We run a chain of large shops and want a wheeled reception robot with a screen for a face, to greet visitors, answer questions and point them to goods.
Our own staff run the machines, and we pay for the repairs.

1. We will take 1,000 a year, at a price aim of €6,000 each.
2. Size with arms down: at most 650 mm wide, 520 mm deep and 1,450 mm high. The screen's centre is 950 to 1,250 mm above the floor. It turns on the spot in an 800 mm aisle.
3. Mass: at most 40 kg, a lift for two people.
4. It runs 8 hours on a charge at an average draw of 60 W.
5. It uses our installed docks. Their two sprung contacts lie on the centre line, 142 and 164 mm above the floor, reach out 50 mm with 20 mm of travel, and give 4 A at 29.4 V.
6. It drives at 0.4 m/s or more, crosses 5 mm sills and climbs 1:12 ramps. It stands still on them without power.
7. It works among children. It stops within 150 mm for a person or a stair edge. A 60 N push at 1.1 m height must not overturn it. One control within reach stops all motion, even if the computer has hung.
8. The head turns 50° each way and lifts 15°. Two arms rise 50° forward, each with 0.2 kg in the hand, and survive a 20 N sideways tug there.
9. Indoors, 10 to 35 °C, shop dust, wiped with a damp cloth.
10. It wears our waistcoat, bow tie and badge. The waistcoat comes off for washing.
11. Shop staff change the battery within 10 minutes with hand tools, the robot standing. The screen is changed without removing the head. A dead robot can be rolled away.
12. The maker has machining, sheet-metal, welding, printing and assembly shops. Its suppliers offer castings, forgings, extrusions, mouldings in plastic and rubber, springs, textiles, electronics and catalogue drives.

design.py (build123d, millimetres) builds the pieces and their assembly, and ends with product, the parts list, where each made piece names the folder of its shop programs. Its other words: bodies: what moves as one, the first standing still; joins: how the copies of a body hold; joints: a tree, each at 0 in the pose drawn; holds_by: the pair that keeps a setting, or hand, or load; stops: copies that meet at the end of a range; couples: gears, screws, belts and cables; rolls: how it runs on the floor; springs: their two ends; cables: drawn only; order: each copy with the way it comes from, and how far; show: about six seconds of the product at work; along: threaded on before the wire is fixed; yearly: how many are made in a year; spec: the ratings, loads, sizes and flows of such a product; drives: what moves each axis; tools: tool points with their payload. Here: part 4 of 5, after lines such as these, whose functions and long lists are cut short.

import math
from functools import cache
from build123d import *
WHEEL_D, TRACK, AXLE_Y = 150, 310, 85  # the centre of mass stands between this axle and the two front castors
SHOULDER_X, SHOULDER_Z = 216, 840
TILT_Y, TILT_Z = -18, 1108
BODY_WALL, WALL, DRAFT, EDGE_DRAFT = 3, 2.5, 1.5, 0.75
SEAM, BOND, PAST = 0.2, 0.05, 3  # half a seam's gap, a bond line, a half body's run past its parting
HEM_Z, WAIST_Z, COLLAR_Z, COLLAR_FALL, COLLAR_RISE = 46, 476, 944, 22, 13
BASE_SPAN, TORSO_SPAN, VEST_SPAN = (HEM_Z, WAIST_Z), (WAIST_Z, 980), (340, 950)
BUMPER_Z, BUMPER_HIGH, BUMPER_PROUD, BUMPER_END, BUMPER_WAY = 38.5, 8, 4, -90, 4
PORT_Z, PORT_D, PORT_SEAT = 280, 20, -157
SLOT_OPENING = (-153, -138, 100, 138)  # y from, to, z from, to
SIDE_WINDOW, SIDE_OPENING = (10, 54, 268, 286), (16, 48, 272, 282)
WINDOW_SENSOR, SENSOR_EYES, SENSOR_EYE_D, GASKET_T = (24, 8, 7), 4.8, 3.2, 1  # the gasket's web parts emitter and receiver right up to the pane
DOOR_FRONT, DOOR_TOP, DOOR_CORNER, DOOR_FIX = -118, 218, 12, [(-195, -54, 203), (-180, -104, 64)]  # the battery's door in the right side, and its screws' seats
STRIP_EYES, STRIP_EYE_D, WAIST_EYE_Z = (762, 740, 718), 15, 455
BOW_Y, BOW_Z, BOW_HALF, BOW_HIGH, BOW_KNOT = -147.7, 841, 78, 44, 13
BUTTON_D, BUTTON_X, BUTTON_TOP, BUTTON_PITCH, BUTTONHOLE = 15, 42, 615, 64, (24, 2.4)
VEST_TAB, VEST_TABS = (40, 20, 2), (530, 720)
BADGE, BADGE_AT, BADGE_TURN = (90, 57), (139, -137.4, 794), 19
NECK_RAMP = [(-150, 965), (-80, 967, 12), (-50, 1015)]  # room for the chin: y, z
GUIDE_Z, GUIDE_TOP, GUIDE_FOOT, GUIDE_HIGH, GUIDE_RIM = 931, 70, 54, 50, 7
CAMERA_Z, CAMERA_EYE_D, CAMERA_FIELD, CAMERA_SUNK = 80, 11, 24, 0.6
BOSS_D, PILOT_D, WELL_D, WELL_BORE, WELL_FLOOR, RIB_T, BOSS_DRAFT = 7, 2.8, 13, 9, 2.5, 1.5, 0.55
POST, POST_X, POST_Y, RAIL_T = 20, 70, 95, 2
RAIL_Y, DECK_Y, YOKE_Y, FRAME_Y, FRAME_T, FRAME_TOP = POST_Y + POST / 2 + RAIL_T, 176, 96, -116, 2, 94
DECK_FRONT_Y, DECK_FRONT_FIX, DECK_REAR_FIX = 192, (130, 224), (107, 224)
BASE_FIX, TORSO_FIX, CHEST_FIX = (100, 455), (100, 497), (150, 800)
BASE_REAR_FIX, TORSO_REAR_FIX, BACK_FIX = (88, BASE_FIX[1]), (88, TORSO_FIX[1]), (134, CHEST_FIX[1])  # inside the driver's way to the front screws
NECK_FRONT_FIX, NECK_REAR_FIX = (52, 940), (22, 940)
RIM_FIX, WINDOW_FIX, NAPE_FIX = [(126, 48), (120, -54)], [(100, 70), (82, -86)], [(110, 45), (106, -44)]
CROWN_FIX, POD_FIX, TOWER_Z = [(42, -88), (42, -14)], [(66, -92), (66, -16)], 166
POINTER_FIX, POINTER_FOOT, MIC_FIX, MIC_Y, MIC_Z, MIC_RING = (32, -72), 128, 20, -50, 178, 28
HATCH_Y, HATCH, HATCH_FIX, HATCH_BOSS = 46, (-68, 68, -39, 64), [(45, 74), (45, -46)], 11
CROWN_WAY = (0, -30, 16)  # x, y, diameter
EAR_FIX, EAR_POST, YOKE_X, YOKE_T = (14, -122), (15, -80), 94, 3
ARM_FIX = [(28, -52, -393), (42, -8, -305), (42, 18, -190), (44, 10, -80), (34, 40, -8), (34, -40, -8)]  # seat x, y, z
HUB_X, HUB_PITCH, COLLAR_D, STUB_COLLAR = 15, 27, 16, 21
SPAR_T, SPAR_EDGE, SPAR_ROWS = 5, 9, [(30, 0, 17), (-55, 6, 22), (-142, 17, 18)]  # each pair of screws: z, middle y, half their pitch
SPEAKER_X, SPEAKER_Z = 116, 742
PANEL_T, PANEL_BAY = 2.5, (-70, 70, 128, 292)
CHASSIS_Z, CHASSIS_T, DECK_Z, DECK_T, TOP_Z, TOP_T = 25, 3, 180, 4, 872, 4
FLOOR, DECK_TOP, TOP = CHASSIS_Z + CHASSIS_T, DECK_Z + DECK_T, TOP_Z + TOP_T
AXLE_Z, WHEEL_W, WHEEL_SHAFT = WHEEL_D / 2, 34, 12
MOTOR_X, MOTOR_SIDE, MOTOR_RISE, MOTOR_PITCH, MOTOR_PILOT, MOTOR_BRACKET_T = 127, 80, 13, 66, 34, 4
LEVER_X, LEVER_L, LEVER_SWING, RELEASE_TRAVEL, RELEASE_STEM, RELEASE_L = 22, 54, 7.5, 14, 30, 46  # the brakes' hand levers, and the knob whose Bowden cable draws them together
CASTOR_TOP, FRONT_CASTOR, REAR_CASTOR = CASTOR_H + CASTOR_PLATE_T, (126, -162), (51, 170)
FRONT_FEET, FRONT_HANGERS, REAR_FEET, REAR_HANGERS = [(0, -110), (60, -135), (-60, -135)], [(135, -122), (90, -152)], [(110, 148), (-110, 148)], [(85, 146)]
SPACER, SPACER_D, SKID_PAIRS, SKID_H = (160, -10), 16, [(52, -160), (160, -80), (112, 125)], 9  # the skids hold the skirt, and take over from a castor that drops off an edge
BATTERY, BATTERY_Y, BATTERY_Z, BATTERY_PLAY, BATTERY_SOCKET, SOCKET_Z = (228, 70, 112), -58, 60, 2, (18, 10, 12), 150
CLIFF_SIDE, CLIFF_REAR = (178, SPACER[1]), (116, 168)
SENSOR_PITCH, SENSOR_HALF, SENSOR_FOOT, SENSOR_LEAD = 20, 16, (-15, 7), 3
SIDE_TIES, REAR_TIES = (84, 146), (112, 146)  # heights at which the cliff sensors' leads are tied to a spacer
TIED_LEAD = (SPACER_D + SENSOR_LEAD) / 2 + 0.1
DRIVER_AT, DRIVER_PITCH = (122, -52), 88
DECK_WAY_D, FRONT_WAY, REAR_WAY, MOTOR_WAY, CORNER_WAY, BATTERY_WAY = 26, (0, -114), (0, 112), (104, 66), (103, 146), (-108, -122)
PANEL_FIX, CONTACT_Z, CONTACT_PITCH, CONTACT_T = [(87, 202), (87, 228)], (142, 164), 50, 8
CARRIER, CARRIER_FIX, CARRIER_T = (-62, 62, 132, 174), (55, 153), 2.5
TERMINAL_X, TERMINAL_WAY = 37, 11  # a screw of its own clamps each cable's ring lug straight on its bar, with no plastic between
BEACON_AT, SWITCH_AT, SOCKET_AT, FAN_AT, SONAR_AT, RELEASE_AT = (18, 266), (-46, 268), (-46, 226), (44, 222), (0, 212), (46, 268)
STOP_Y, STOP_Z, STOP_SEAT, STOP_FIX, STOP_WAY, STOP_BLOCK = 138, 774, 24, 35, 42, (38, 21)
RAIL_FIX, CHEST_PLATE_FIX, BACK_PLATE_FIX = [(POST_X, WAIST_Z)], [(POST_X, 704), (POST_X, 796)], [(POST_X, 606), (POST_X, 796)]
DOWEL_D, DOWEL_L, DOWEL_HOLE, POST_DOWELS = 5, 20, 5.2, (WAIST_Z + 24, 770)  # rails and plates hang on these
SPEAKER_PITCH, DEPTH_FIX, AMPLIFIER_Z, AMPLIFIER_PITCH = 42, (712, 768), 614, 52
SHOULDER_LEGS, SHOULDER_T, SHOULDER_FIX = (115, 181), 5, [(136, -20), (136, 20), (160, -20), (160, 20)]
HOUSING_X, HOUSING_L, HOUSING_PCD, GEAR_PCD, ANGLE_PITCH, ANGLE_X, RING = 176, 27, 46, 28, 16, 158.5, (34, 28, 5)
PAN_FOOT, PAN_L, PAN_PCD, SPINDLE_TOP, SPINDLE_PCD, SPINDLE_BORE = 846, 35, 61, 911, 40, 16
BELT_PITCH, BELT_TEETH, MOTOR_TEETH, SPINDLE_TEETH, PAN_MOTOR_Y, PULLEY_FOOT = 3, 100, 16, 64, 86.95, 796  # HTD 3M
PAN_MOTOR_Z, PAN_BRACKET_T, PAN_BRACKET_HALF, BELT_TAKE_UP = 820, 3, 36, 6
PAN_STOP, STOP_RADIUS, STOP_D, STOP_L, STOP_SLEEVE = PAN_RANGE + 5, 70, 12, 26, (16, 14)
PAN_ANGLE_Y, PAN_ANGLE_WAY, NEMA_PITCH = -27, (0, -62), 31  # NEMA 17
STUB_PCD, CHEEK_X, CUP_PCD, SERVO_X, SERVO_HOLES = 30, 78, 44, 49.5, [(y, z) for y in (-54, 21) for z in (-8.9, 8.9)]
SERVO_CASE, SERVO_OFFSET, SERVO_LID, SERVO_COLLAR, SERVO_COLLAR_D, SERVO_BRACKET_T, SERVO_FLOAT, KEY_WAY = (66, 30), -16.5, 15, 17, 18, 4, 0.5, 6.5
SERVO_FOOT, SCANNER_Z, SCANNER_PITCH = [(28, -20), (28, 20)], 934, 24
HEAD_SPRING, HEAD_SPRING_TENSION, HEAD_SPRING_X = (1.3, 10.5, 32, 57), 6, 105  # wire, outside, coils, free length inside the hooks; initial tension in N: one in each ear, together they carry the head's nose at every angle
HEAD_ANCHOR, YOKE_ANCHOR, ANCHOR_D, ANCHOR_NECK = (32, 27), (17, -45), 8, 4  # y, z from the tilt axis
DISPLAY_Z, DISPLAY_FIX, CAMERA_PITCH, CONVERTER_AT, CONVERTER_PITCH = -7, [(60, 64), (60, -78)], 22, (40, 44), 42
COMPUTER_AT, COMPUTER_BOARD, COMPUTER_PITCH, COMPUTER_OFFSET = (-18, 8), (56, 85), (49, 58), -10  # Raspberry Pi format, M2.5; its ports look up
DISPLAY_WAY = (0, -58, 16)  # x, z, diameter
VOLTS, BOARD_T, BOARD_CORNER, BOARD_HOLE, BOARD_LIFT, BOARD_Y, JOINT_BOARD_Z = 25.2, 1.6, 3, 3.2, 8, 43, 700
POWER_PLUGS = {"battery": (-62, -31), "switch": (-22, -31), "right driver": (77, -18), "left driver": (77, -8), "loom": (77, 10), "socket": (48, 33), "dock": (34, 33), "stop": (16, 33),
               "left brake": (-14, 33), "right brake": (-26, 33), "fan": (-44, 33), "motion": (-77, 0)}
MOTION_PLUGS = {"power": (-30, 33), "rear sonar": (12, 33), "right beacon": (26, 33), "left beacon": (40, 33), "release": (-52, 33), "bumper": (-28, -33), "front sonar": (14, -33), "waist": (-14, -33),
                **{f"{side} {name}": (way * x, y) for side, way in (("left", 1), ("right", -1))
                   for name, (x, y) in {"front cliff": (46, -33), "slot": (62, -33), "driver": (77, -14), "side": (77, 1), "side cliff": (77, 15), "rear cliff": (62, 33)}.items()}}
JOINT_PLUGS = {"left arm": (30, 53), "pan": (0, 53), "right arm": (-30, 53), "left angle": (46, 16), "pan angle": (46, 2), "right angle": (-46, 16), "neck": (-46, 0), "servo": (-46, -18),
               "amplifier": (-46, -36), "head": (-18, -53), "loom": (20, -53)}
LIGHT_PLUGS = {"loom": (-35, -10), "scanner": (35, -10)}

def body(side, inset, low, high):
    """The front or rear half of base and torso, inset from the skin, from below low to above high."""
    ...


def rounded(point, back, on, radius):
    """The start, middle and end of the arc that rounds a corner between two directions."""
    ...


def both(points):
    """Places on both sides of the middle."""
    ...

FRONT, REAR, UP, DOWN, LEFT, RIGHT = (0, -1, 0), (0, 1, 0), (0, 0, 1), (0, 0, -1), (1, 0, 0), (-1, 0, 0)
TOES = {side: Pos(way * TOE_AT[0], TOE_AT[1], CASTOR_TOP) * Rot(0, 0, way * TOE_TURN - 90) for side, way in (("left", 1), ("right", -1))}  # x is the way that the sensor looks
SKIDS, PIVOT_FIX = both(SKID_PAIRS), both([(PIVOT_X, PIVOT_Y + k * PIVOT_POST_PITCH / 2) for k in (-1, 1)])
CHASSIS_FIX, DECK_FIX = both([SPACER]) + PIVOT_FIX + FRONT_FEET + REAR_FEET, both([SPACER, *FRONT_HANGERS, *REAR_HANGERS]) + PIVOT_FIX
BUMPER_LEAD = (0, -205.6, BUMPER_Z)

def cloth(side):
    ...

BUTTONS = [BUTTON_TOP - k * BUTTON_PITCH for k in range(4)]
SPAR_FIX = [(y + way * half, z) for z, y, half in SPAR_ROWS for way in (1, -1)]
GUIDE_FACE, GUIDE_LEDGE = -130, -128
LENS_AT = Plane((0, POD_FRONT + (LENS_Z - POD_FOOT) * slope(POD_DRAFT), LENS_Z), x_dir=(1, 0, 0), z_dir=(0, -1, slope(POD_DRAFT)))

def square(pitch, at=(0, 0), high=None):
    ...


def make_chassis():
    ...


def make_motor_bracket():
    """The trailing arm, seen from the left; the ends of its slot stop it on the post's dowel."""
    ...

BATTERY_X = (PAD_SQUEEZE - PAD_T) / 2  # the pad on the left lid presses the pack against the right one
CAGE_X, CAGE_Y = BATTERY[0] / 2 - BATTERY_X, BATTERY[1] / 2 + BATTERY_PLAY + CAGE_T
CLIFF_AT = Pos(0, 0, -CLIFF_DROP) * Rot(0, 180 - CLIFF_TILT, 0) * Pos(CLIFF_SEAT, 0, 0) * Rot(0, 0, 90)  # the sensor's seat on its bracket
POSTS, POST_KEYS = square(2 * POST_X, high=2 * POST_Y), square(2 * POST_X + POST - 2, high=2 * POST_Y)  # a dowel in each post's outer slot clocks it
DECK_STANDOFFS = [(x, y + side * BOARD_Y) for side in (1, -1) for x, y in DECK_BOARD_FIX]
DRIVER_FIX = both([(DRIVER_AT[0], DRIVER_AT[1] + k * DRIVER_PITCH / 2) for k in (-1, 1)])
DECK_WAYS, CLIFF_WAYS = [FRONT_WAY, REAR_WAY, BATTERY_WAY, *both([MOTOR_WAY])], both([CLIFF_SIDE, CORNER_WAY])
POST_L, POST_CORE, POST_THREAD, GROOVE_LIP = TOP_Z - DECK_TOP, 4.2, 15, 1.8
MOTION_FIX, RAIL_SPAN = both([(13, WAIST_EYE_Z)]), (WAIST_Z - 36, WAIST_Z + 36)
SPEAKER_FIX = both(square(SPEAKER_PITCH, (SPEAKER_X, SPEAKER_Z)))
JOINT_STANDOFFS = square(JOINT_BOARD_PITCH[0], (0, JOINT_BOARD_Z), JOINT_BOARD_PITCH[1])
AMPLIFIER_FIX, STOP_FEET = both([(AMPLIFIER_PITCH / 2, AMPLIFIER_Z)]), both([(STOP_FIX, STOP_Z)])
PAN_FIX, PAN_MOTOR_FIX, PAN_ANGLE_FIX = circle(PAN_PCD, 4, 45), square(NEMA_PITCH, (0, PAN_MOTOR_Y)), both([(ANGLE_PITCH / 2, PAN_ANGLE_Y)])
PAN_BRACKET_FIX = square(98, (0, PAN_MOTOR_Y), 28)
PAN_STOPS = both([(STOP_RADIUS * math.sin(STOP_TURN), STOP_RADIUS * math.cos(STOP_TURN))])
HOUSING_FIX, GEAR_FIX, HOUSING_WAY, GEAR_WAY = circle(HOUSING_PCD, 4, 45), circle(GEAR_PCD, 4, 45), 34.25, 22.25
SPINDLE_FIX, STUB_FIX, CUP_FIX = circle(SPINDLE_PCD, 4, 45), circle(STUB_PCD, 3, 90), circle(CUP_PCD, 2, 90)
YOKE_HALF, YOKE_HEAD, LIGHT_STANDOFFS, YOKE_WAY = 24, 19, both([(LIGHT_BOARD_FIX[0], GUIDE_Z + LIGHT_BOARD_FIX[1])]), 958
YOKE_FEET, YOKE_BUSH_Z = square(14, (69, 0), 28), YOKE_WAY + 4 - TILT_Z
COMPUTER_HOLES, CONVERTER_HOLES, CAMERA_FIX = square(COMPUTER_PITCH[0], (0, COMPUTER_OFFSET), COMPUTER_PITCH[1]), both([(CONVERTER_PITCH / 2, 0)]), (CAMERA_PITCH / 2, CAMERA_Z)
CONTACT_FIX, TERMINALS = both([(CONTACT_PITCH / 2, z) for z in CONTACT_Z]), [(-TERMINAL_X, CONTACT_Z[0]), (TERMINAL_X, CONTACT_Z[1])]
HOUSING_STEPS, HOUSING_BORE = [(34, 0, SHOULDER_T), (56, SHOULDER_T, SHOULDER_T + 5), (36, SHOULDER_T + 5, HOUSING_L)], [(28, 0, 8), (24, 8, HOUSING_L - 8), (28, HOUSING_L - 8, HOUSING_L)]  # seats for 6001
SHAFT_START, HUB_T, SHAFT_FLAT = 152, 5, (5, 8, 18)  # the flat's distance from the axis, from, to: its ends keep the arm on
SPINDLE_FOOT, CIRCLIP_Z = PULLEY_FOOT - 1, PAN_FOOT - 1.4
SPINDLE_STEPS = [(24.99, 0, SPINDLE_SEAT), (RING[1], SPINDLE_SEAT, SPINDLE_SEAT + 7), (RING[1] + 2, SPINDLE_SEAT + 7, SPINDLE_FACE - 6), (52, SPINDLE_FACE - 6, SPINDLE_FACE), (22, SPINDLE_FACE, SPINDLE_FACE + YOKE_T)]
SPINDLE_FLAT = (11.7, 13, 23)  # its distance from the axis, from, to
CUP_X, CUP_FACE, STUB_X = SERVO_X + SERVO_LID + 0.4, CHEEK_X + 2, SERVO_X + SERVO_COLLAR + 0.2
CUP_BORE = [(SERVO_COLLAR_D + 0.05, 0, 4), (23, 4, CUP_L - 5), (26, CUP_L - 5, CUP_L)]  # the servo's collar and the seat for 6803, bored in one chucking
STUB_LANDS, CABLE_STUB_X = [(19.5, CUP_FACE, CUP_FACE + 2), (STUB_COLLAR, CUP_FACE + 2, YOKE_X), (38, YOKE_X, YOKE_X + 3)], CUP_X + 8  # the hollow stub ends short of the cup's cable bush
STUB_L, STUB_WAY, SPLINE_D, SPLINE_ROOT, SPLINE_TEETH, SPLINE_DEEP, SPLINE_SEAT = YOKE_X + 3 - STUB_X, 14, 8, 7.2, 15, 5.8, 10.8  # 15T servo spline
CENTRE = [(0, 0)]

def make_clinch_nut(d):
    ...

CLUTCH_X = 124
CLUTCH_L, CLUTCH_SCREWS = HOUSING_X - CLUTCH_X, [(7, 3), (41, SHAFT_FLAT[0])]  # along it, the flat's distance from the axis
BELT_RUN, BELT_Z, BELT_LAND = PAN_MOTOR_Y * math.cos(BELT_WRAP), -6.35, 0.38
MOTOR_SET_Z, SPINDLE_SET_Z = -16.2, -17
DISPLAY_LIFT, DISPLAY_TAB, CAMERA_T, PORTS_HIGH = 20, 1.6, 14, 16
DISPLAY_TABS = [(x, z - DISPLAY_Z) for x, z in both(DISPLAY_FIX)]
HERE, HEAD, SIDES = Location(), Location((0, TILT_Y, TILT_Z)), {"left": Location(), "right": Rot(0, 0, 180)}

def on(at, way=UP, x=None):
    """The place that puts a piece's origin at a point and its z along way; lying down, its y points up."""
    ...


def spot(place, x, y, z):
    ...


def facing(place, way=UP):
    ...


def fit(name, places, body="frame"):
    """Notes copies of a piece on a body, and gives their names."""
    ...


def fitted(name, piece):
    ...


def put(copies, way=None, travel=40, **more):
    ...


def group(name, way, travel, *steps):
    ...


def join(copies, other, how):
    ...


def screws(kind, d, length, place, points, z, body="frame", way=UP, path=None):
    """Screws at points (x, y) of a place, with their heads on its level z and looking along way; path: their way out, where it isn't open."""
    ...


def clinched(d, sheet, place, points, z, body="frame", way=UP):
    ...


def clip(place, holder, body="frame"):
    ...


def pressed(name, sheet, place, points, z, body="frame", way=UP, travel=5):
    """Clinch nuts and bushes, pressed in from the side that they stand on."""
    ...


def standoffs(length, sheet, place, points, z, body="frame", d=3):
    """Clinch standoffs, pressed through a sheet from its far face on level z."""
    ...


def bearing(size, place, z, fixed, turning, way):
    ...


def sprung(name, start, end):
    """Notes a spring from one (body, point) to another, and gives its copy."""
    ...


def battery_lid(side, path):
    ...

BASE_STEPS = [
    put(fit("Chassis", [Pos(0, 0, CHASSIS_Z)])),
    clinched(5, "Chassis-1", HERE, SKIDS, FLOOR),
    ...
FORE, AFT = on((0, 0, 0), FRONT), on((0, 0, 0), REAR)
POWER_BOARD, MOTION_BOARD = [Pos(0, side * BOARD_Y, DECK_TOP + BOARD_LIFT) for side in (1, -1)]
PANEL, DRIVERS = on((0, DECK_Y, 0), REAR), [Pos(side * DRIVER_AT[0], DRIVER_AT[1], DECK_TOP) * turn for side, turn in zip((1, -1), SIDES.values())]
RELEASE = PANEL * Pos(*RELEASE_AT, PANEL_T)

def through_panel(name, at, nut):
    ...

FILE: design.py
DECK_STEPS = [
    *group("deck", UP, 60,
           put(fit("Deck", [HERE])),
           clinched(4, "Deck-1", AFT, both([DECK_REAR_FIX, *PANEL_FIX]), DECK_Y - DECK_T, way=DOWN),
           clinched(4, "Deck-1", on(DOOR_FIX[0], LEFT), CENTRE, DECK_T),
           pressed(f"Cable bush {DECK_WAY_D}", "Deck-1", HERE, DECK_WAYS, DECK_TOP, travel=8),
           pressed("Cable bush 16", "Deck-1", HERE, CLIFF_WAYS, DECK_TOP, travel=8),
           pressed("Dowel", "Deck-1", HERE, POST_KEYS, DECK_Z),
           standoffs(DECK_T + BOARD_LIFT, "Deck-1", HERE, DECK_STANDOFFS, DECK_Z),
           put(fit("Post", [Pos(x, y, DECK_TOP) for x, y in POSTS]), UP, 60),
           screws("Cap", 5, 16, HERE, POSTS, DECK_Z, way=DOWN)),
    screws("Button", 6, 16, HERE, DECK_FIX, DECK_TOP),
    put(fit("Power board", [POWER_BOARD]) + fit("Motion board", [MOTION_BOARD]), UP, 30),
    screws("Button", 3, 6, HERE, DECK_STANDOFFS, DECK_TOP + BOARD_LIFT + BOARD_T),
    put(fit("Wheel driver", DRIVERS), UP, 40),
    screws("Button", 3, 6, HERE, DRIVER_FIX, DECK_TOP + 2),
    *group("rear panel", REAR, 70,
           put(fit("Rear panel", [PANEL])),
           put(fit("Contact carrier", [PANEL * Pos(0, 0, PANEL_T)]), REAR, 10),
           screws("Button", 3, 8, PANEL, both([CARRIER_FIX]), PANEL_T + CARRIER_T),
           put(fit("Nut M3", [PANEL * Pos(x, z, -2.4) for x, z in both([CARRIER_FIX])]), FRONT, 6),
           put(fit("Charging bar", [PANEL * Pos(0, z, PANEL_T + CARRIER_T) * turn for z, turn in zip(CONTACT_Z, SIDES.values())]), REAR, 10),
           screws("Button", 4, 10, PANEL, CONTACT_FIX, PANEL_T, way=DOWN),
           screws("Button", 4, 8, PANEL, TERMINALS, PANEL_T + CARRIER_T, way=DOWN),
           *[step for at in both([BEACON_AT]) for step in through_panel("Beacon receiver", at, "Panel nut M12")],
           *through_panel("Power switch", SWITCH_AT, "Panel nut M20"), *through_panel("Rear sonar", SONAR_AT, "Panel nut M20"), *through_panel("Charging socket", SOCKET_AT, "Panel nut M12"),
           put(fit("Release barrel", [RELEASE]) + fit("Release knob", [RELEASE], "release"), REAR, RELEASE_L + 5),
           put(fit("Panel nut M12", [PANEL * Pos(*RELEASE_AT, -3)]), FRONT, RELEASE_L + 5),
           put(fit("Fan", [PANEL * Pos(*FAN_AT, -10)]), FRONT, 15),
           put(fit("Fan guard", [PANEL * Pos(*FAN_AT, -12)]), FRONT, 15),
           screws("Button", 3, 20, PANEL, square(32, FAN_AT), PANEL_T),
           put(fit("Nut M3", [PANEL * Pos(x, z, -14.4) for x, z in square(32, FAN_AT)]), FRONT, 6)),
    screws("Button", 4, 10, PANEL, both(PANEL_FIX), PANEL_T),
]


def on_posts(plane, fix):
    """Slot nuts, pushed down the posts to where their balls hold them."""
    face = POST_Y + POST / 2
    return [put(fit("Slot nut", [plane * on((x, z, face - GROOVE_LIP), UP, REAR) for x, z in both([at])]), UP, TOP_Z - at[1] + 10) for at in fix]


def post_screws(plane, fix):
    return screws("Button", 5, 8, plane, both(fix), RAIL_Y)


FRONT_PLATES, REAR_PLATES = FORE * Pos(0, 0, RAIL_Y - RAIL_T), AFT * Pos(0, 0, RAIL_Y - RAIL_T)
INWARD = on((0, RAIL_Y, 0), FRONT)
JOINT_BOARD_AT, AMPLIFIER_AT = INWARD * Pos(0, JOINT_BOARD_Z, RAIL_T + BOARD_LIFT), INWARD * Pos(0, AMPLIFIER_Z, RAIL_T + BOARD_LIFT)
LOOM_CLIP, POST_CLIP = on((20, RAIL_Y - RAIL_T, WAIST_Z), FRONT), on((-POST_X, POST_Y - POST / 2, 750), FRONT)
STOP_AT = AFT * Pos(0, STOP_Z, STOP_Y)
TORSO_STEPS = [
    *on_posts(FORE, RAIL_FIX + CHEST_PLATE_FIX), *on_posts(AFT, RAIL_FIX + BACK_PLATE_FIX),
    *[pressed("Dowel", f"Post-{k}", on((x, y, 0), REAR if y > 0 else FRONT), [(0, z) for z in POST_DOWELS], -4, travel=15) for k, (x, y) in enumerate(POSTS, 1)],
    *group("front rail", FRONT, 20, put(fit("Front rail", [FRONT_PLATES])), clinched(3, "Front rail-1", FRONT_PLATES, MOTION_FIX, 0, way=DOWN)),
    post_screws(FORE, RAIL_FIX),
    put(fit("Motion sensor", [FORE * Pos(0, WAIST_EYE_Z, RAIL_Y)]), FRONT, 20),
    screws("Cap", 3, 14, FORE, MOTION_FIX, RAIL_Y + 10),
    *group("rear rail", REAR, 20, put(fit("Rear rail", [REAR_PLATES])), clinched(4, "Rear rail-1", REAR_PLATES, both([BASE_REAR_FIX, TORSO_REAR_FIX]), 0, way=DOWN)),
    post_screws(AFT, RAIL_FIX),
    clip(LOOM_CLIP, "Rear rail-1"), clip(POST_CLIP, "Post-2"),
    *group("chest plate", FRONT, 50,
           put(fit("Chest plate", [FRONT_PLATES])),
           clinched(3, "Chest plate-1", FRONT_PLATES, SPEAKER_FIX, 0, way=DOWN),
           put(fit("Speaker", [FORE * Pos(x, z, RAIL_Y) for x, z in both([(SPEAKER_X, SPEAKER_Z)])]), FRONT, 40),
           screws("Button", 3, 6, FORE, SPEAKER_FIX, RAIL_Y + 2),
           put(fit("Depth camera", [FORE * Pos(0, STRIP_EYES[1], RAIL_Y)]), FRONT, 20),
           screws("Button", 3, 6, FRONT_PLATES, [(0, z) for z in DEPTH_FIX], 0, way=DOWN)),
    post_screws(FORE, CHEST_PLATE_FIX),
    *group("back plate", REAR, 50,
           put(fit("Back plate", [REAR_PLATES])),
           clinched(4, "Back plate-1", REAR_PLATES, both([BACK_FIX]) + STOP_FEET, 0, way=DOWN),
           standoffs(RAIL_T + BOARD_LIFT, "Back plate-1", INWARD, JOINT_STANDOFFS + AMPLIFIER_FIX, 0),
           put(fit("Joint board", [JOINT_BOARD_AT]) + fit("Amplifier", [AMPLIFIER_AT]), FRONT, 20),
           screws("Button", 3, 6, INWARD, JOINT_STANDOFFS + AMPLIFIER_FIX, RAIL_T + BOARD_LIFT + BOARD_T)),
    post_screws(AFT, BACK_PLATE_FIX),
    *group("stop", REAR, 30,
           put(fit("Stop bracket", [AFT * Pos(0, STOP_Z, RAIL_Y)])),
           put(fit("Stop button", [STOP_AT]), REAR, 20),
           put(fit("Stop contacts", [STOP_AT * Pos(0, 0, -RAIL_T)]), FRONT, 35)),
    screws("Button", 4, 8, AFT, STOP_FEET, RAIL_Y + RAIL_T),
]

SHOULDERS = {side: turn * on((0, 0, SHOULDER_Z), LEFT) for side, turn in SIDES.items()}
COUPLINGS = {side: axis * Rot(0, 0, turn) for (side, axis), turn in zip(SHOULDERS.items(), (0, 180))}  # both sides' set screws look to the rear
ANGLE_HOLES = both([(ANGLE_PITCH / 2, 0)])
# The belt hangs under the pan bearings, so that it comes off downward over the unplugged neck cables
PAN_MOTOR, PULLEYS = Pos(0, PAN_MOTOR_Y, PAN_MOTOR_Z) * Rot(0, 180, 0), Pos(0, 0, PULLEY_FOOT) * Rot(0, 180, 0)
MOTOR_PULLEY, SPINDLE_PULLEY = PULLEYS * Pos(0, PAN_MOTOR_Y, 0), PULLEYS * Rot(0, 0, 90)


def shoulder_drive(side):
    axis, body, inner = SHOULDERS[side], f"{side} arm", SHOULDER_LEGS[0]
    motor, housing, shaft, clutch = axis * Pos(0, 0, inner), axis * Pos(0, 0, HOUSING_X), COUPLINGS[side] * Pos(0, 0, inner), COUPLINGS[side] * Pos(0, 0, CLUTCH_X)
    sensor = SIDES[side] * on((ANGLE_X, 0, TOP_Z - SHOULDER_T), DOWN, REAR)
    return [*group(f"{side} shoulder", DOWN, 70,
                   put(fit("Shoulder bracket", [SIDES[side]])),
                   put(fit("Angle sensor", [sensor]), DOWN, 60), screws("Button", 3, 12, sensor, ANGLE_HOLES, 8),
                   put(fit("Arm motor", [motor]) + fit("Arm motor shaft", [shaft], body), facing(axis, DOWN), 25),
                   screws("Cap", 3, 10, motor, GEAR_FIX, SHOULDER_T),
                   put(clutches := fit("Slip clutch", [clutch], body), facing(axis), 60),
                   screws("Set", 4, 8, clutch * on((0, 0, CLUTCH_SCREWS[0][0]), LEFT), CENTRE, CLUTCH_SCREWS[0][1] + 8, body),
                   put(join(fit("Ring magnet", [axis * Pos(0, 0, ANGLE_X - RING[2] / 2)], body), clutches[0], "glue"), facing(axis), 30),  # on the arm's side of the clutch
                   *group(f"{side} housing", facing(axis), 20, put(fit("Shoulder housing", [housing])),
                          bearing("6001", housing, 0, "frame", body, DOWN), bearing("6001", housing, HOUSING_L - 8, "frame", body, UP)),
                   screws("Cap", 4, 10, housing, HOUSING_FIX, HOUSING_STEPS[1][2])),
            screws("Button", 5, 10, SIDES[side], SHOULDER_FIX, TOP)]


TOP_STEPS = [
    *group("top plate", UP, 90,
           put(fit("Top plate", [Pos(0, 0, TOP_Z)])),
           clinched(4, "Top plate-1", HERE, PAN_FIX, TOP_Z, way=DOWN),
           pressed("Cable bush 16", "Top plate-1", HERE, [PAN_ANGLE_WAY], TOP, travel=8),
           clinched(4, "Top plate-1", HERE, PAN_BRACKET_FIX, TOP),
           put(fit("Stop pin", [Pos(x, y, TOP) for x, y in PAN_STOPS]), UP, 20),
           screws("Button", 5, 12, HERE, PAN_STOPS, TOP_Z, way=DOWN),
           *shoulder_drive("left"), *shoulder_drive("right"),
           *group("pan housing", UP, 40, put(fit("Pan housing", [Pos(0, 0, PAN_FOOT)])),
                  bearing("6805", HERE, PAN_FOOT, "frame", "neck", DOWN), put(fit("Bearing spacer", [Pos(0, 0, PAN_FOOT + 7)], "neck"), UP, 30),
                  bearing("6805", HERE, PAN_FOOT + PAN_L - 7, "frame", "neck", UP)),
           screws("Button", 4, 12, HERE, PAN_FIX, PAN_FOOT + PAN_L),
           *group("pan motor", DOWN, 20,
                  put(fit("Pan bracket", [HERE])),
                  put(fit("Pan motor", [PAN_MOTOR]) + fit("Pan motor shaft", [PAN_MOTOR], "pan motor"), UP, 80),
                  screws("Button", 3, 6, HERE, PAN_MOTOR_FIX, PAN_MOTOR_Z - PAN_BRACKET_T, way=DOWN),
                  put(fit("Motor pulley", [MOTOR_PULLEY], "pan motor"), DOWN, 25),
                  screws("Set", 3, 4, MOTOR_PULLEY * on((0, 0, MOTOR_SET_Z), LEFT), CENTRE, 6, "pan motor")),
           screws("Button", 4, 10, HERE, PAN_BRACKET_FIX, TOP_Z - PAN_BRACKET_T, way=DOWN),
           put(fit("Angle sensor", [Pos(0, PAN_ANGLE_Y, PAN_FOOT + PAN_L)]), UP, 10),
           screws("Button", 3, 12, HERE, PAN_ANGLE_FIX, PAN_FOOT + PAN_L + 8)),
    screws("Cap", 5, 16, HERE, POSTS, TOP),
]

FACE, BEHIND = HEAD * on((0, FRAME_Y, 0), FRONT), HEAD * on((0, FRAME_Y + FRAME_T, 0), REAR)
EARS = {side: HEAD * turn * on((0, 0, 0), LEFT) for side, turn in SIDES.items()}
SERVO, DISPLAY, COMPUTER = EARS["left"] * Pos(0, 0, SERVO_X), FACE * Pos(0, DISPLAY_Z, DISPLAY_LIFT), BEHIND * Pos(-COMPUTER_AT[0], COMPUTER_AT[1], BOARD_LIFT)
CONVERTER = BEHIND * Pos(-CONVERTER_AT[0], CONVERTER_AT[1], BOARD_LIFT)
LENS = HEAD * LENS_AT.location


def bearing_cup(axis):
    return [put(fit("Bearing cup", [axis * Pos(0, 0, CUP_X)], "head"), facing(axis), 20),
            screws("Button", 3, 6, axis, CUP_FIX, CUP_FACE, "head"),
            bearing("6803", axis, CUP_X + CUP_BORE[-1][1], "head", "neck", UP)]


HEAD_STEPS = [
    put(fit("Head frame", [HEAD], "head")),
    clinched(4, "Head frame-1", FACE, both(NAPE_FIX) + SERVO_FOOT, 0, "head"),
    clinched(3, "Head frame-1", BEHIND, both([*DISPLAY_FIX, CAMERA_FIX]), 0, "head"),
    *[clinched(3, "Head frame-1", axis, CUP_FIX, CHEEK_X - FRAME_T, "head", DOWN) for axis in EARS.values()],
    *[clinched(5, "Head frame-1", axis, [at], CHEEK_X - FRAME_T, "head", DOWN) for axis, at in zip(EARS.values(), both([HEAD_ANCHOR]))],
    standoffs(FRAME_T + BOARD_LIFT, "Head frame-1", COMPUTER, COMPUTER_HOLES, -FRAME_T - BOARD_LIFT, "head", 2.5),
    standoffs(FRAME_T + BOARD_LIFT, "Head frame-1", CONVERTER, CONVERTER_HOLES, -FRAME_T - BOARD_LIFT, "head"),
    pressed("Cable bush 16", "Head frame-1", BEHIND, [DISPLAY_WAY[:2]], 0, "head", travel=8),
    pressed("Cable bush 16", "Head frame-1", HEAD, [CROWN_WAY[:2]], FRAME_TOP - FRAME_T, "head", DOWN, 8),
    put(fit("Face rim", [HEAD], "head"), FRONT, 200),
    screws("Tapping", 3.5, 13, BEHIND, both(RIM_FIX), 0, "head"),
    *group("crown", UP, 40,
           put(fit("Crown", [HEAD], "head")),
           put(fit("Pointer", [HEAD * Pos(0, 0, POINTER_FOOT)], "head"), UP, 60),
           screws("Tapping", 3.5, 13, HEAD, both([POINTER_FIX]), POINTER_FOOT + 3, "head"),
           *group("pod", UP, 110,
                  put(fit("Pod", [HEAD], "head")),
                  put(fit("Microphones", [HEAD * Pos(0, MIC_Y, MIC_Z)], "head"), DOWN, 100),
                  screws("Tapping", 3.5, 9.5, HEAD, both([(MIC_FIX, MIC_Y)]), MIC_Z - BOARD_T, "head", DOWN),
                  put(join(fit("Lens ring", [LENS], "head"), "Pod-1", "glue"), facing(LENS), 10),
                  put(join(fit("Lens", [LENS * Pos(0, 0, -1)], "head"), "Lens ring-1", "glue"), facing(LENS), 10)),
           screws("Tapping", 3.5, 13, HEAD, both(POD_FIX), TOWER_Z - WELL_FLOOR, "head", DOWN)),
    screws("Tapping", 3.5, 13, HEAD, both(CROWN_FIX), FRAME_TOP - FRAME_T, "head", DOWN),
    put(fit("Computer", [COMPUTER], "head") + fit("Converter", [CONVERTER], "head"), REAR, 160),
    screws("Button", 2.5, 6, COMPUTER, COMPUTER_HOLES, BOARD_T, "head"),
    screws("Button", 3, 6, CONVERTER, CONVERTER_HOLES, BOARD_T, "head"),
    put(fit("Servo bracket", [HEAD], "head"), REAR, 160),
    screws("Button", 4, 8, BEHIND, [(-x, z) for x, z in SERVO_FOOT], SERVO_BRACKET_T, "head"),
    put(fit("Servo", [SERVO], "head") + fit("Servo output", [SERVO], "neck"), path=[[0, 0, 46], [0, 110, 0]]),
    *bearing_cup(EARS["left"]), *bearing_cup(EARS["right"]),
    pressed("Cable bush 18", "Bearing cup-2", EARS["right"], CENTRE, CUP_X, "head", DOWN, 8),
    screws("Button", 4, 8, SERVO, SERVO_HOLES, 4, "head"),  # tightened through the cheek, once the cup has centred the servo
    put(fit("Head rear", [HEAD], "head"), REAR, 210),
    screws("Button", 4, 8, BEHIND, both(NAPE_FIX), WELL_FLOOR, "head"),
    put(fit("Camera", [FACE * Pos(0, CAMERA_Z, 0)], "head"), FRONT, 50),
    screws("Button", 3, 20, FACE, both([CAMERA_FIX]), CAMERA_T, "head"),
    put(fit("Pillar M3x20", [FACE * Pos(x, z, 0) for x, z in both(DISPLAY_FIX)], "head"), FRONT, 10),
    put(fit("Display", [DISPLAY], "head"), FRONT, 50),
    screws("Button", 3, 6, DISPLAY, DISPLAY_TABS, DISPLAY_TAB, "head"),
    put(fit("Face window", [HEAD], "head"), FRONT, 50),
    screws("Tapping", 3.5, 13, BEHIND, both(WINDOW_FIX), WELL_FLOOR, "head"),  # from outside: window, display and camera come off the finished robot
]

YOKE_FRONT, LIGHT_BOARD_AT = FORE * Pos(0, 0, YOKE_Y - YOKE_T), FORE * Pos(0, GUIDE_Z, YOKE_Y - YOKE_T + 10)


def yoke_arm(side):
    place = HEAD * SIDES[side]
    return [put(fit("Yoke arm", [place], "neck"), UP, 50), screws("Button", 4, 8, place, YOKE_FEET, SPINDLE_TOP + 2 * YOKE_T - TILT_Z, "neck")]


def trunnion(side, stub, start):
    axis = EARS[side]
    return [put(fit(stub, [axis * Pos(0, 0, start)], "neck"), facing(axis), 35), screws("Button", 3, 6, axis, STUB_FIX, STUB_X + STUB_L, "neck")]


def ear(side, s):
    """A balance spring between its anchors, and the cover over it."""
    axis, out, covers = EARS[side], facing(EARS[side]), fit("Side cover", [HEAD * SIDES[side]], "neck")
    ends = [(body, tuple(spot(HEAD, s * HEAD_SPRING_X, *at))) for body, at in (("neck", YOKE_ANCHOR), ("head", HEAD_ANCHOR))]
    return [put(fit("Head anchor", [axis * Pos(s * HEAD_ANCHOR[0], HEAD_ANCHOR[1], CHEEK_X)], "head"), out, 15),
            put(fit("Yoke anchor", [axis * Pos(s * YOKE_ANCHOR[0], YOKE_ANCHOR[1], YOKE_X)], "neck"), out, 8),
            put(sprung("Head spring", *ends), out, 15),
            put(covers, out, 60), screws("Button", 3, 6, axis, both([EAR_FIX]), YOKE_X + WELL_FLOOR, "neck"),
            put(join(fit("Ear cap", [HEAD * Rot(0, 90 - 90 * s, 0)], "neck"), covers[0], "snap"), out, 40)]


def on_ramp(x, y):
    (y0, z0), (y1, z1, _) = NECK_RAMP[:2]
    rise = (z1 - z0) / (y1 - y0)
    return on((x, y, z0 + rise * (y - y0)), (0, rise, -1))


NECK_STEPS = [
    *group("neck", UP, 125,
           put(fit("Yoke base", [HERE], "neck")),
           clinched(4, "Yoke base-1", Pos(0, TILT_Y, 0), both(YOKE_FEET), SPINDLE_TOP, "neck", DOWN),
           clinched(4, "Yoke base-1", AFT, both([NECK_REAR_FIX]), YOKE_Y - YOKE_T, "neck", DOWN),
           standoffs(10, "Yoke base-1", YOKE_FRONT, LIGHT_STANDOFFS, 0, "neck"),
           put(fit("Scanner", [YOKE_FRONT * Pos(0, SCANNER_Z, 0)], "neck"), REAR, 35),
           screws("Button", 3, 8, FORE, both([(SCANNER_PITCH / 2, SCANNER_Z)]), YOKE_Y, "neck"),
           put(fit("Light board", [LIGHT_BOARD_AT], "neck"), FRONT, 25),
           screws("Button", 3, 6, YOKE_FRONT, LIGHT_STANDOFFS, 10 + BOARD_T, "neck"),
           put(fit("Pan spindle", [Pos(0, 0, SPINDLE_FOOT) * Rot(0, 0, 90)], "neck"), DOWN, 15),
           screws("Cap", 4, 8, HERE, SPINDLE_FIX, SPINDLE_TOP + YOKE_T, "neck"),
           put(join(fit("Ring magnet", [Pos(0, 0, SPINDLE_FOOT + SPINDLE_STEPS[1][2] - RING[2])], "neck"), "Pan spindle-1", "glue"), DOWN, 100),
           *[pressed("Cable bush 16", "Pan spindle-1", HERE, CENTRE, z, "neck", way, 8) for z, way in ((SPINDLE_TOP + YOKE_T, UP), (SPINDLE_FOOT, DOWN))],
           put(fit("Stop pin", [on((0, STOP_RADIUS, SPINDLE_TOP), DOWN)], "neck"), DOWN, 20),
           screws("Button", 5, 12, HERE, [(0, STOP_RADIUS)], SPINDLE_TOP + YOKE_T, "neck"),
           put(join(fit("Stop sleeve", [Pos(0, STOP_RADIUS, SPINDLE_TOP - STOP_L)], "neck"), "Stop pin-3", "glue"), DOWN, 20),
           *yoke_arm("left"), *yoke_arm("right"),
           pressed("Cable bush 16", "Yoke arm-2", EARS["right"], [(0, YOKE_BUSH_Z)], YOKE_X, "neck", travel=8),
           clip(EARS["right"] * Pos(0, -85, YOKE_X), "Yoke arm-2", "neck"),
           *group("head", UP, 160, *HEAD_STEPS),
           *trunnion("left", "Drive stub", STUB_X), screws("Cap", 4, 10, EARS["left"], CENTRE, STUB_X + SPLINE_SEAT, "neck"), *trunnion("right", "Cable stub", CABLE_STUB_X),
           *ear("left", 1), *ear("right", -1),
           {"group": "neck front", "steps": [
               put(fit("Neck front", [HERE], "neck")),
               put(join(fit("Light guide", [HERE], "neck"), "Neck front-1", "glue"), REAR, 30),
               put(join(fit("Neck window", [on((0, GUIDE_LEDGE, GUIDE_Z), FRONT)], "neck"), "Light guide-1", "glue"), FRONT, 10),
               put(join(fit("Chin buffer", [on_ramp(x, y) for x, y in both([(30, -105)])], "neck"), "Neck front-1", "glue"), UP, 10)]},  # they stop a head that is pressed down by hand
           put(["@neck front"], path=[[0, -42, 0], [0, 0, -24], [0, -140, 0]]),
           screws("Tapping", 3.5, 13, YOKE_FRONT, both([NECK_FRONT_FIX]), 0, "neck", DOWN)),
    put(fit("Circlip", [Pos(0, 0, CIRCLIP_Z)], "neck"), DOWN, 55),
    put(fit("Spindle pulley", [SPINDLE_PULLEY], "neck"), DOWN, 25),
    screws("Set", 4, 8, SPINDLE_PULLEY * on((0, 0, SPINDLE_SET_Z), LEFT), CENTRE, SPINDLE_FLAT[0] + 8, "neck", path=[[0, 24, 0], [0, 0, -30], [-120, 0, 0]]),
    put(fit("Belt", [PULLEYS * Pos(0, 0, BELT_Z)]), in_place="wound"),  # worked over the flanges from below, with the motor slid in
    put(fit("Head cap", [HEAD], "head"), REAR, 20),
    screws("Tapping", 3.5, 13, HEAD * AFT, both(HATCH_FIX), HATCH_Y + WELL_FLOOR, "head"),
    put(fit("Neck rear", [HERE], "neck"), REAR, 140),
    screws("Button", 4, 8, AFT, both([NECK_REAR_FIX]), YOKE_Y + WELL_FLOOR, "neck"),
]


def arm(side):
    axis, body, way = SHOULDERS[side], f"{side} arm", 1 if side == "left" else -1
    place, out, flange = Pos(way * SHOULDER_X, 0, SHOULDER_Z), facing(axis), axis * Pos(0, 0, SHOULDER_X + HUB_X)
    return [*group(body, out, 70,
                   put(fit(f"Arm inner {side}", [place], body)),
                   *group(f"{side} spar", out, 90,
                          put(fit("Shoulder shaft", [COUPLINGS[side] * Pos(0, 0, SHAFT_START)], body)),
                          put(fit("Arm spar", [place * on((way * (HUB_X + SPAR_T / 2) - SPAR_T / 2, 0, 0), LEFT)], body), out, 10),
                          screws("Cap", 4, 10, flange, square(HUB_PITCH), SPAR_T, body)),
                   screws("Tapping", 3.5, 13, flange, [(way * y, z) for y, z in SPAR_FIX], SPAR_T, body),
                   put(fit(f"Hand {side}", [place], body), out, 60),
                   put(fit(f"Arm outer {side}", [place], body), out, 60),
                   *[screws("Tapping", 3.5, 13, axis, [(way * y, z)], SHOULDER_X + x - WELL_FLOOR, body, DOWN) for x, y, z in ARM_FIX]),
            screws("Set", 4, 8, COUPLINGS[side] * on((0, 0, CLUTCH_X + CLUTCH_SCREWS[1][0]), LEFT), CENTRE, CLUTCH_SCREWS[1][1] + 8, body)]


def on_waistcoat(z):
    """The place of a button on the right front."""
    at, normal = min(cloth(-1).find_intersection_points(Axis((BUTTON_X, -300, z), REAR)), key=lambda hit: hit[0].Y)
    return Plane((-at.X, at.Y - BOND, at.Z), z_dir=(-normal.X, normal.Y, normal.Z)).location


def on_side_seams(z):
    """The places of the tabs that close the waistcoat under the arms."""
    at, normal = max(cloth(1).find_intersection_points(Axis((300, 2, z), RIGHT)), key=lambda hit: hit[0].X)
    return [on((way * (at.X + BOND), 0, z), (way * normal.X, 0, normal.Z), REAR) for way in (1, -1)]


def bonded(name, other, way):
    return put(join(fit(name, [HERE]), other, "glue"), way, 30)


@cache
def on_pane(side, s):
    """The middle of the opening behind a slot's (side -1) or side window's (side 1) pane: z looks inward, x along the opening."""
    y0, y1, z0, z1 = SLOT_OPENING if side < 0 else SIDE_OPENING
    skin, middle = body(side, -BOND, *BASE_SPAN), Vector(300, (y0 + y1) / 2, (z0 + z1) / 2)
    _, normal = max(skin.find_intersection_points(Axis(middle, RIGHT)), key=lambda hit: hit[0].X)
    at, normal = max(skin.find_intersection_points(Axis(middle + normal * BODY_WALL / 2, RIGHT)), key=lambda hit: hit[0].X)
    inward, along = Vector(-s * normal.X, -normal.Y, -normal.Z), Vector(UP if side < 0 else FRONT)
    return Plane((s * at.X, at.Y, at.Z), x_dir=along - inward * along.dot(inward), z_dir=inward).location


def window_sensors(side, panes):
    steps = []
    for s, name in zip((1, -1), SIDES):
        place, gaskets = on_pane(side, s), fit("Sensor gasket", [on_pane(side, s)])
        steps += [put(join(gaskets, f"{panes} {name}-1", "glue"), facing(place), 10), put(join(fit("Window sensor", [place * Pos(0, 0, GASKET_T)]), gaskets[0], "glue"), facing(place), 10)]
    return steps


COVER_STEPS = [
    *group("base front", FRONT, 260,
           put(fit("Base front", [HERE])),
           put(join(fit("Front sonar", [on((0, PORT_SEAT, PORT_Z), FRONT)]), "Base front-1", "glue"), REAR, 25),
           bonded("Slot window left", "Base front-1", LEFT), bonded("Slot window right", "Base front-1", RIGHT), bonded("Waist strip", "Base front-1", FRONT),
           *window_sensors(-1, "Slot window")),
    screws("Tapping", 3.5, 13, FORE, both([DECK_FRONT_FIX]), DECK_FRONT_Y - DECK_T, way=DOWN),
    *group("torso front", FRONT, 180, put(fit("Torso front", [HERE])), bonded("Strip bezel", "Torso front-1", FRONT), bonded("Chest strip", "Torso front-1", FRONT)),
    screws("Tapping", 3.5, 13, FRONT_PLATES, both([BASE_FIX, TORSO_FIX, CHEST_FIX]), 0, way=DOWN),
    *group("base rear", REAR, 260, put(fit("Base rear", [HERE])), bonded("Side window left", "Base rear-1", LEFT), bonded("Side window right", "Base rear-1", RIGHT),
           *window_sensors(1, "Side window")),
    screws("Button", 4, 10, AFT, both([DECK_REAR_FIX]), DECK_Y + WELL_FLOOR),
    put(fit("Torso rear", [HERE]), REAR, 180),
    screws("Button", 4, 8, AFT, both([BASE_REAR_FIX, TORSO_REAR_FIX, BACK_FIX]), RAIL_Y + WELL_FLOOR),
    # The waistcoat hangs on the shoulders, and lifts off when its tabs are opened; its seam allowances and twice-folded hems lie inside, and are not drawn
    *[put(fit(f"Waistcoat back {side}", [HERE]), REAR, 180) for side in SIDES],
    *[put(join(fit(f"Waistcoat front {side}", [HERE]), f"Waistcoat back {side}-1", "sew"), FRONT, 180) for side in SIDES],
    *[put(join(fit("Waistcoat tab", [place]), f"Waistcoat back {side}-1", "sew"), facing(place), 5) for z in VEST_TABS for side, place in zip(SIDES, on_side_seams(z))],
    put(join(fit("Button", [on_waistcoat(z) for z in BUTTONS]), "Waistcoat front right-1", "sew"), FRONT, 20),
    put(join(fit("Bow tie", [Pos(0, BOW_Y, BOW_Z)]), "Torso front-1", "glue"), FRONT, 30),
    put(join(fit("Badge", [Location(BADGE_AT) * Rot(0, 0, BADGE_TURN) * FORE]), "Waistcoat front left-1", "glue"), FRONT, 30),
]
# The battery is changed through the door, with the robot standing: the lid's screws squeeze the pad, and the lead is plugged on last, in plain view
BATTERY_STEPS = [
    put(fit("Battery", [Pos(BATTERY_X, BATTERY_Y, BATTERY_Z)]), RIGHT, 350),
    *battery_lid("right", [[-30, 0, 0], [0, 0, 3], [-130, 0, 0]]),
    put(fit("Battery door", [HERE]), RIGHT, 40),
    *[screws("Button", 4, 10, on(seat, RIGHT), CENTRE, WELL_FLOOR) for seat in DOOR_FIX],
]
join(["Waistcoat back left-1"], "Waistcoat back right-1", "sew")

ORDER = [*BASE_STEPS, *DECK_STEPS, *TORSO_STEPS, *TOP_STEPS, *NECK_STEPS, *arm("left"), *arm("right"), *COVER_STEPS, *BATTERY_STEPS]

# ---------------------------------------------------------------- cables
# The neck's cables are finished and tested beforehand: their plugs (PH, three-way XH, USB-C) pass spindle and stub end first
def lead(d, *corners, finish="black rubber", bend=3.3):
    """A cable along corners, bent at so many diameters; a body's name among them carries the corners after it."""
    body, points = "frame", []
    for corner in corners:
        if isinstance(corner, str):
            body = corner
        else:
            points.append((body, Vector(corner)))
    ways = [(b[1] - a[1]).normalized() for a, b in zip(points, points[1:])]
    through = [(*points[0], ways[0])]
    for (body, point), before, after in zip(points[1:], ways, ways[1:]):
        if before.dot(after) > 0.9999:
            through.append((body, point, after))
        else:
            through += [(body, at, way) for at, way in zip(rounded(point, -before, after, bend * d), (before, (before + after).normalized(), after))]
    through.append((*points[-1], ways[-1]))
    return {"d": d, "finish": finish, "through": [[body, [round(v, 2) for v in at], [round(v, 3) for v in way]] for body, at, way in through]}


def over(start, end, z):
    """Corners up from one point, across at a height, and down to another."""
    return [*down_to(start, z)[::-1], *down_to(end, z)]


def down_to(end, z):
    x, y, _ = end
    return [(x, y, z), end]


def back_to(end, y):
    return [(end[0], y, end[2]), end]


def plugs(place, table):
    return {name: tuple(spot(place, x, y, BOARD_T)) for name, (x, y) in table.items()}


def in_head(*points):
    return [tuple(spot(HEAD, *point)) for point in points]


POWER, MOTION, JOINT, LIGHT = plugs(POWER_BOARD, POWER_PLUGS), plugs(MOTION_BOARD, MOTION_PLUGS), plugs(JOINT_BOARD_AT, JOINT_PLUGS), plugs(LIGHT_BOARD_AT * Pos(0, 0, 2), LIGHT_PLUGS)
DRIVER_TOP, LEVER_TIP, RED = DECK_TOP + 28, AXLE_Z + MOTOR_RISE + LEVER_L, "red rubber"


def over_plate(x, top=222):
    """Up through the castor plate's notch, back through its clip, and up through the deck."""
    return [(x, -186, CASTOR_TOP + 5), (x, FRONT_WAY[1], CASTOR_TOP + 5), (x, FRONT_WAY[1], top)]


def side_leads(side, s):
    """The cables of one side's wheel, brake, range sensors, beacon receiver, shoulder and speaker."""
    (x, y), motor_z, swing, driver_x = MOTOR_WAY, AXLE_Z + MOTOR_RISE, f"{side} swing", s * (DRIVER_AT[0] - 13)
    toe, slot, window, back = TOES[side] * CLIFF_AT, on_pane(-1, s), on_pane(1, s), GASKET_T + WINDOW_SENSOR[2]
    beside, behind, corner = [(s * at[0], at[1]) for at in (CLIFF_SIDE, CLIFF_REAR, CORNER_WAY)]
    spacer, hanger = [(s * (at[0] + TIED_LEAD), at[1]) for at in (SPACER, REAR_HANGERS[0])]
    return [
        lead(5, swing, (s * 72, AXLE_Y, motor_z + 42), (s * 72, AXLE_Y, 150), "frame", *over((s * (x - 3), y + 6, 164), (driver_x, DRIVER_AT[1] + 28, DRIVER_TOP), 250)),
        lead(2.5, swing, (s * 9, AXLE_Y, motor_z + 23), (s * 9, AXLE_Y, 128), "frame", *over((s * 4, 119, 128), POWER[f"{side} brake"], 230 + 2 * s)),
        lead(4, *over(POWER[f"{side} driver"], (driver_x, DRIVER_AT[1] + 16, DRIVER_TOP), 234 + 4 * s), finish=RED),
        lead(3, *over(MOTION[f"{side} driver"], (driver_x, DRIVER_AT[1] - 20, DRIVER_TOP), 228)),
        lead(SENSOR_LEAD, spot(window, 8, 0, back), spot(window, 8, 0, back + 20), (s * 150, -24, 262), *down_to(MOTION[f"{side} side"], 262)),
        lead(SENSOR_LEAD, spot(slot, 8, 0, back), spot(slot, 8, 0, back + 16), (s * 182, -124, 166), (s * 182, -124, 240), *down_to(MOTION[f"{side} slot"], 240)),
        lead(SENSOR_LEAD, spot(toe, 0, 5, 3), spot(toe, 0, 14, 3), (s * 18, -199, 52), (s * 3.2, -186, 62), *over_plate(s * 3.2), *down_to(MOTION[f"{side} front cliff"], 222)),
        lead(SENSOR_LEAD, (*beside, FLOOR + 10), (*beside, 50), (*spacer, SIDE_TIES[0] - 12), (*spacer, SIDE_TIES[1] + 8), (*beside, 172), (*beside, 254), *down_to(MOTION[f"{side} side cliff"], 254)),
        lead(SENSOR_LEAD, (*behind, FLOOR + 10), (*behind, 82), (*hanger, REAR_TIES[0] - 10), (*hanger, REAR_TIES[1] + 8), (*corner, 172), (*corner, 244), (s * 87, 40, 244),
             *down_to(MOTION[f"{side} rear cliff"], 244)),
        lead(2.5, (s * BEACON_AT[0], DECK_Y + PANEL_T - 16, BEACON_AT[1]), (s * BEACON_AT[0], 130, BEACON_AT[1]), *down_to(MOTION[f"{side} beacon"], BEACON_AT[1])),
        lead(3.5, (s * 45, 0, SHOULDER_Z - 27), (s * 45, 0, 765), *back_to(JOINT[f"{side} arm"], 60)),
        lead(2.5, (s * ANGLE_X, 12, TOP_Z - SHOULDER_T - 4), (s * ANGLE_X, 48, TOP_Z - SHOULDER_T - 4), (s * ANGLE_X, 48, 790), *back_to(JOINT[f"{side} angle"], 60)),
        lead(3, (s * 12, 87, AMPLIFIER_Z + 15), (s * 12, 30, AMPLIFIER_Z + 15), *back_to((s * SPEAKER_X, 32 - RAIL_Y, SPEAKER_Z), -40)),
    ]


def from_clip(plug):
    """From a plug of the joint board through the clip on the post."""
    out, beside, below = {"head": (52, -3.5, 42), "servo": (68, 0.6, 26), "neck": (68, 4.2, 18)}[plug]
    return [*back_to(JOINT[plug], out)[::-1], spot(POST_CLIP, beside, -below, 5), spot(POST_CLIP, beside, 28, 5)]


def up_spindle(x, y):
    return [(x, y, SPINDLE_FOOT - 30), (x, y, SPINDLE_FOOT - 8), "neck", (x, y, SPINDLE_TOP + 8)]


def to_head(d, start, x, y, *inside, finish="black rubber"):
    """Up the spindle, on behind the right side cover and in through the hollow stub."""
    return lead(d, *start, *up_spindle(x, y), (x, y, YOKE_WAY), (-50, TILT_Y + y, YOKE_WAY), (-99.5, TILT_Y + y, YOKE_WAY),
                *in_head((-99.5, y, -50), (-122, y, -26), (-122, y, 0), (-CABLE_STUB_X, y, 0)), "head", *in_head(*inside), finish=finish)


BOARDS_Y = FRAME_Y + FRAME_T + BOARD_LIFT


def to_port(x, z):
    """Down from a height into one of the computer's USB ports."""
    return down_to((COMPUTER_AT[0] + x, BOARDS_Y + PORTS_HIGH / 2, COMPUTER_AT[1] + COMPUTER_BOARD[1] / 2), z)


CABLES = [
    *side_leads("left", 1), *side_leads("right", -1),
    lead(6, (-CAGE_X - BATTERY_SOCKET[2], BATTERY_Y, SOCKET_Z), (-153, BATTERY_Y, SOCKET_Z), (-153, -90, SOCKET_Z), *over((*BATTERY_WAY, SOCKET_Z), POWER["battery"], 274), finish=RED),
    lead(2.5, BUMPER_LEAD, (0, -186, BUMPER_Z), *over_plate(0, 216), *down_to(MOTION["bumper"], 216)),
    # The Bowden cable's sheath ends on the right brake's lever and its wire on the left one's, so that both are drawn alike
    lead(4, "release", spot(RELEASE, 0, 0, -RELEASE_STEM), "frame", spot(RELEASE, 0, 0, -RELEASE_L), (-RELEASE_AT[0], 62, RELEASE_AT[1]), (-115, 62, RELEASE_AT[1]), (-103, 59, LEVER_TIP),
         "right lever", (-LEVER_X - 14, AXLE_Y, LEVER_TIP), (-LEVER_X - 1.5, AXLE_Y, LEVER_TIP), bend=8),
    lead(1.5, "right lever", (-LEVER_X - 1.5, AXLE_Y, LEVER_TIP), "left lever", (LEVER_X + 1.5, AXLE_Y, LEVER_TIP), finish="steel"),
    lead(2.5, spot(RELEASE, 0, 6, 6 - RELEASE_L), spot(RELEASE, 0, 20, 6 - RELEASE_L), *down_to(MOTION["release"], RELEASE_AT[1] + 20)),
    lead(2.5, (TERMINAL_X, DECK_Y + PANEL_T + CARRIER_T - 2.2, CONTACT_Z[0]), (TERMINAL_X, 156, CONTACT_Z[0]), (6, 112, CONTACT_Z[0]), (6, 112, 222), *down_to(POWER["dock"], 222)),
    lead(2.5, (-TERMINAL_X, DECK_Y + PANEL_T + CARRIER_T - 2.2, CONTACT_Z[1]), (-TERMINAL_X, 156, CONTACT_Z[1]), (0, 106, CONTACT_Z[1]), (0, 106, 218), *down_to(POWER["dock"], 218), finish=RED),
    lead(5, (-SWITCH_AT[0], DECK_Y - 23.5, SWITCH_AT[1]), (-SWITCH_AT[0], 70, SWITCH_AT[1] + 12), *down_to(POWER["switch"], SWITCH_AT[1] + 12), finish=RED),
    lead(3.5, (-SOCKET_AT[0], DECK_Y - 16, SOCKET_AT[1] - 2), (-SOCKET_AT[0], 120, SOCKET_AT[1] - 2), *down_to(POWER["socket"], SOCKET_AT[1] - 2)),
    lead(3.5, (STOP_BLOCK[0] / 2, 99, STOP_Z), (56, 99, STOP_Z), (56, 99, 580), spot(LOOM_CLIP, 3.7, 44, 5), spot(LOOM_CLIP, 3.7, -90, 5), *down_to(POWER["stop"], 330)),
    *[lead(1.4, *over((s - FAN_AT[0], DECK_Y - 5, FAN_AT[1] + 20), Vector(POWER["fan"]) + Vector(1.25 * s, 0), 256), finish=finish) for s, finish in ((-1, RED), (1, "black rubber"))],
    lead(2.5, *over(Vector(POWER["battery"]) - Vector(2.5, 0), (*PIVOT_FIX[3], DECK_TOP + 3), 218), finish="green rubber"),  # the frame's ground
    lead(3, (SONAR_AT[0], DECK_Y - 19.5, SONAR_AT[1]), (SONAR_AT[0], 136, SONAR_AT[1]), (SONAR_AT[0], 120, 238), *down_to(MOTION["rear sonar"], 238)),
    lead(3, (0, PORT_SEAT + 12, PORT_Z), *down_to(MOTION["front sonar"], PORT_Z)),
    lead(3, (0, -RAIL_Y - 5, WAIST_EYE_Z - 11), (0, -RAIL_Y - 5, 420), *down_to(MOTION["waist"], 380)),
    lead(4, *over(POWER["motion"], MOTION["power"], 222)),
    lead(7, *down_to(POWER["loom"], 330)[::-1], spot(LOOM_CLIP, -2, -80, 30), spot(LOOM_CLIP, -2, -44, 5), spot(LOOM_CLIP, -2, 44, 5), (20, 56, 580), *back_to(JOINT["loom"], 56)),
    lead(3.5, spot(PAN_MOTOR, 0, -27, -42), (0, 42, PAN_MOTOR_Z + 42), (44, 42, PAN_MOTOR_Z + 42), (44, 42, 782), *back_to(JOINT["pan"], 60)),
    lead(2.5, (0, PAN_ANGLE_Y - 5, TOP + 11), (*PAN_ANGLE_WAY, TOP + 11), (*PAN_ANGLE_WAY, 790), (34, PAN_ANGLE_WAY[1], JOINT["pan angle"][2]), *back_to(JOINT["pan angle"], 50)),
    lead(3.5, *back_to(JOINT["amplifier"], 66)[::-1], *back_to((0, 87, AMPLIFIER_Z + 15), 60)),
    lead(3, *from_clip("neck"), *up_spindle(4.5, 1), (4.5, 1, 934), (-4, -36, 934), (-64, -60, LIGHT["loom"][2]),
         (-64, *LIGHT["loom"][1:]), LIGHT["loom"]),
    lead(3, "neck", LIGHT["scanner"], (64, *LIGHT["scanner"][1:]), (64, -82, LIGHT["scanner"][2]), (36, -82, SCANNER_Z), (16, -82, SCANNER_Z)),
    to_head(4, from_clip("head"), -2.5, 0.4, (-36, 0.4, 0), *back_to((CONVERTER_AT[0] - 8, BOARDS_Y + 10, CONVERTER_AT[1] + 4), -62)),
    to_head(2.5, from_clip("servo"), -1, 3.7, (-24, 3.7, 0), (-12, 36, 0), *back_to((SERVO_X - 37, SERVO_OFFSET + SERVO_CASE[0] / 2, 0), 36), finish=RED),
    to_head(3.2, [(0, -RAIL_Y, STRIP_EYES[1]), (0, -40, STRIP_EYES[1])], -1, -3.3, (-48, -3.3, 0), (-36, -60, 74), *to_port(-18, 74)),  # the depth camera's own screened USB cable
    lead(4, "head", *in_head(*back_to((CONVERTER_AT[0] - 12, BOARDS_Y + 10, CONVERTER_AT[1] - 6), -76)[::-1], *back_to((COMPUTER_AT[0] + COMPUTER_PITCH[0] / 2, BOARDS_Y + 10, COMPUTER_AT[1] - 24), -76)), finish=RED),
    lead(3, "head", *in_head((COMPUTER_AT[0] - COMPUTER_BOARD[0] / 2, BOARDS_Y + 4, -16), (-68, BOARDS_Y + 4, -16), (-60, -92, DISPLAY_WAY[1]), *back_to((DISPLAY_WAY[0], FRAME_Y - DISPLAY_LIFT + 4, DISPLAY_WAY[1]), -92))),
    lead(3, "head", *in_head((0, FRAME_Y, CAMERA_Z - 2), *to_port(18, CAMERA_Z - 2))),
    lead(3, "head", *in_head(*to_port(-6, 66)[::-1], (-3, CROWN_WAY[1], 66), *back_to((-3, -50, POINTER_FOOT + 20), CROWN_WAY[1]))),
    lead(3, "head", *in_head(*to_port(6, 66)[::-1], (3, MIC_Y + 22, 66), (3, MIC_Y + 22, MIC_Z - 5))),
]

if __name__ == "__main__":
    assembly = Compound(children=[
        *fitted("Chassis", make_chassis()),  # Chassis
        *fitted("Clinch nut M5", make_clinch_nut(5)),  # Clinch nut M5
        *fitted("Motor bracket", make_motor_bracket()),  # Motor bracket
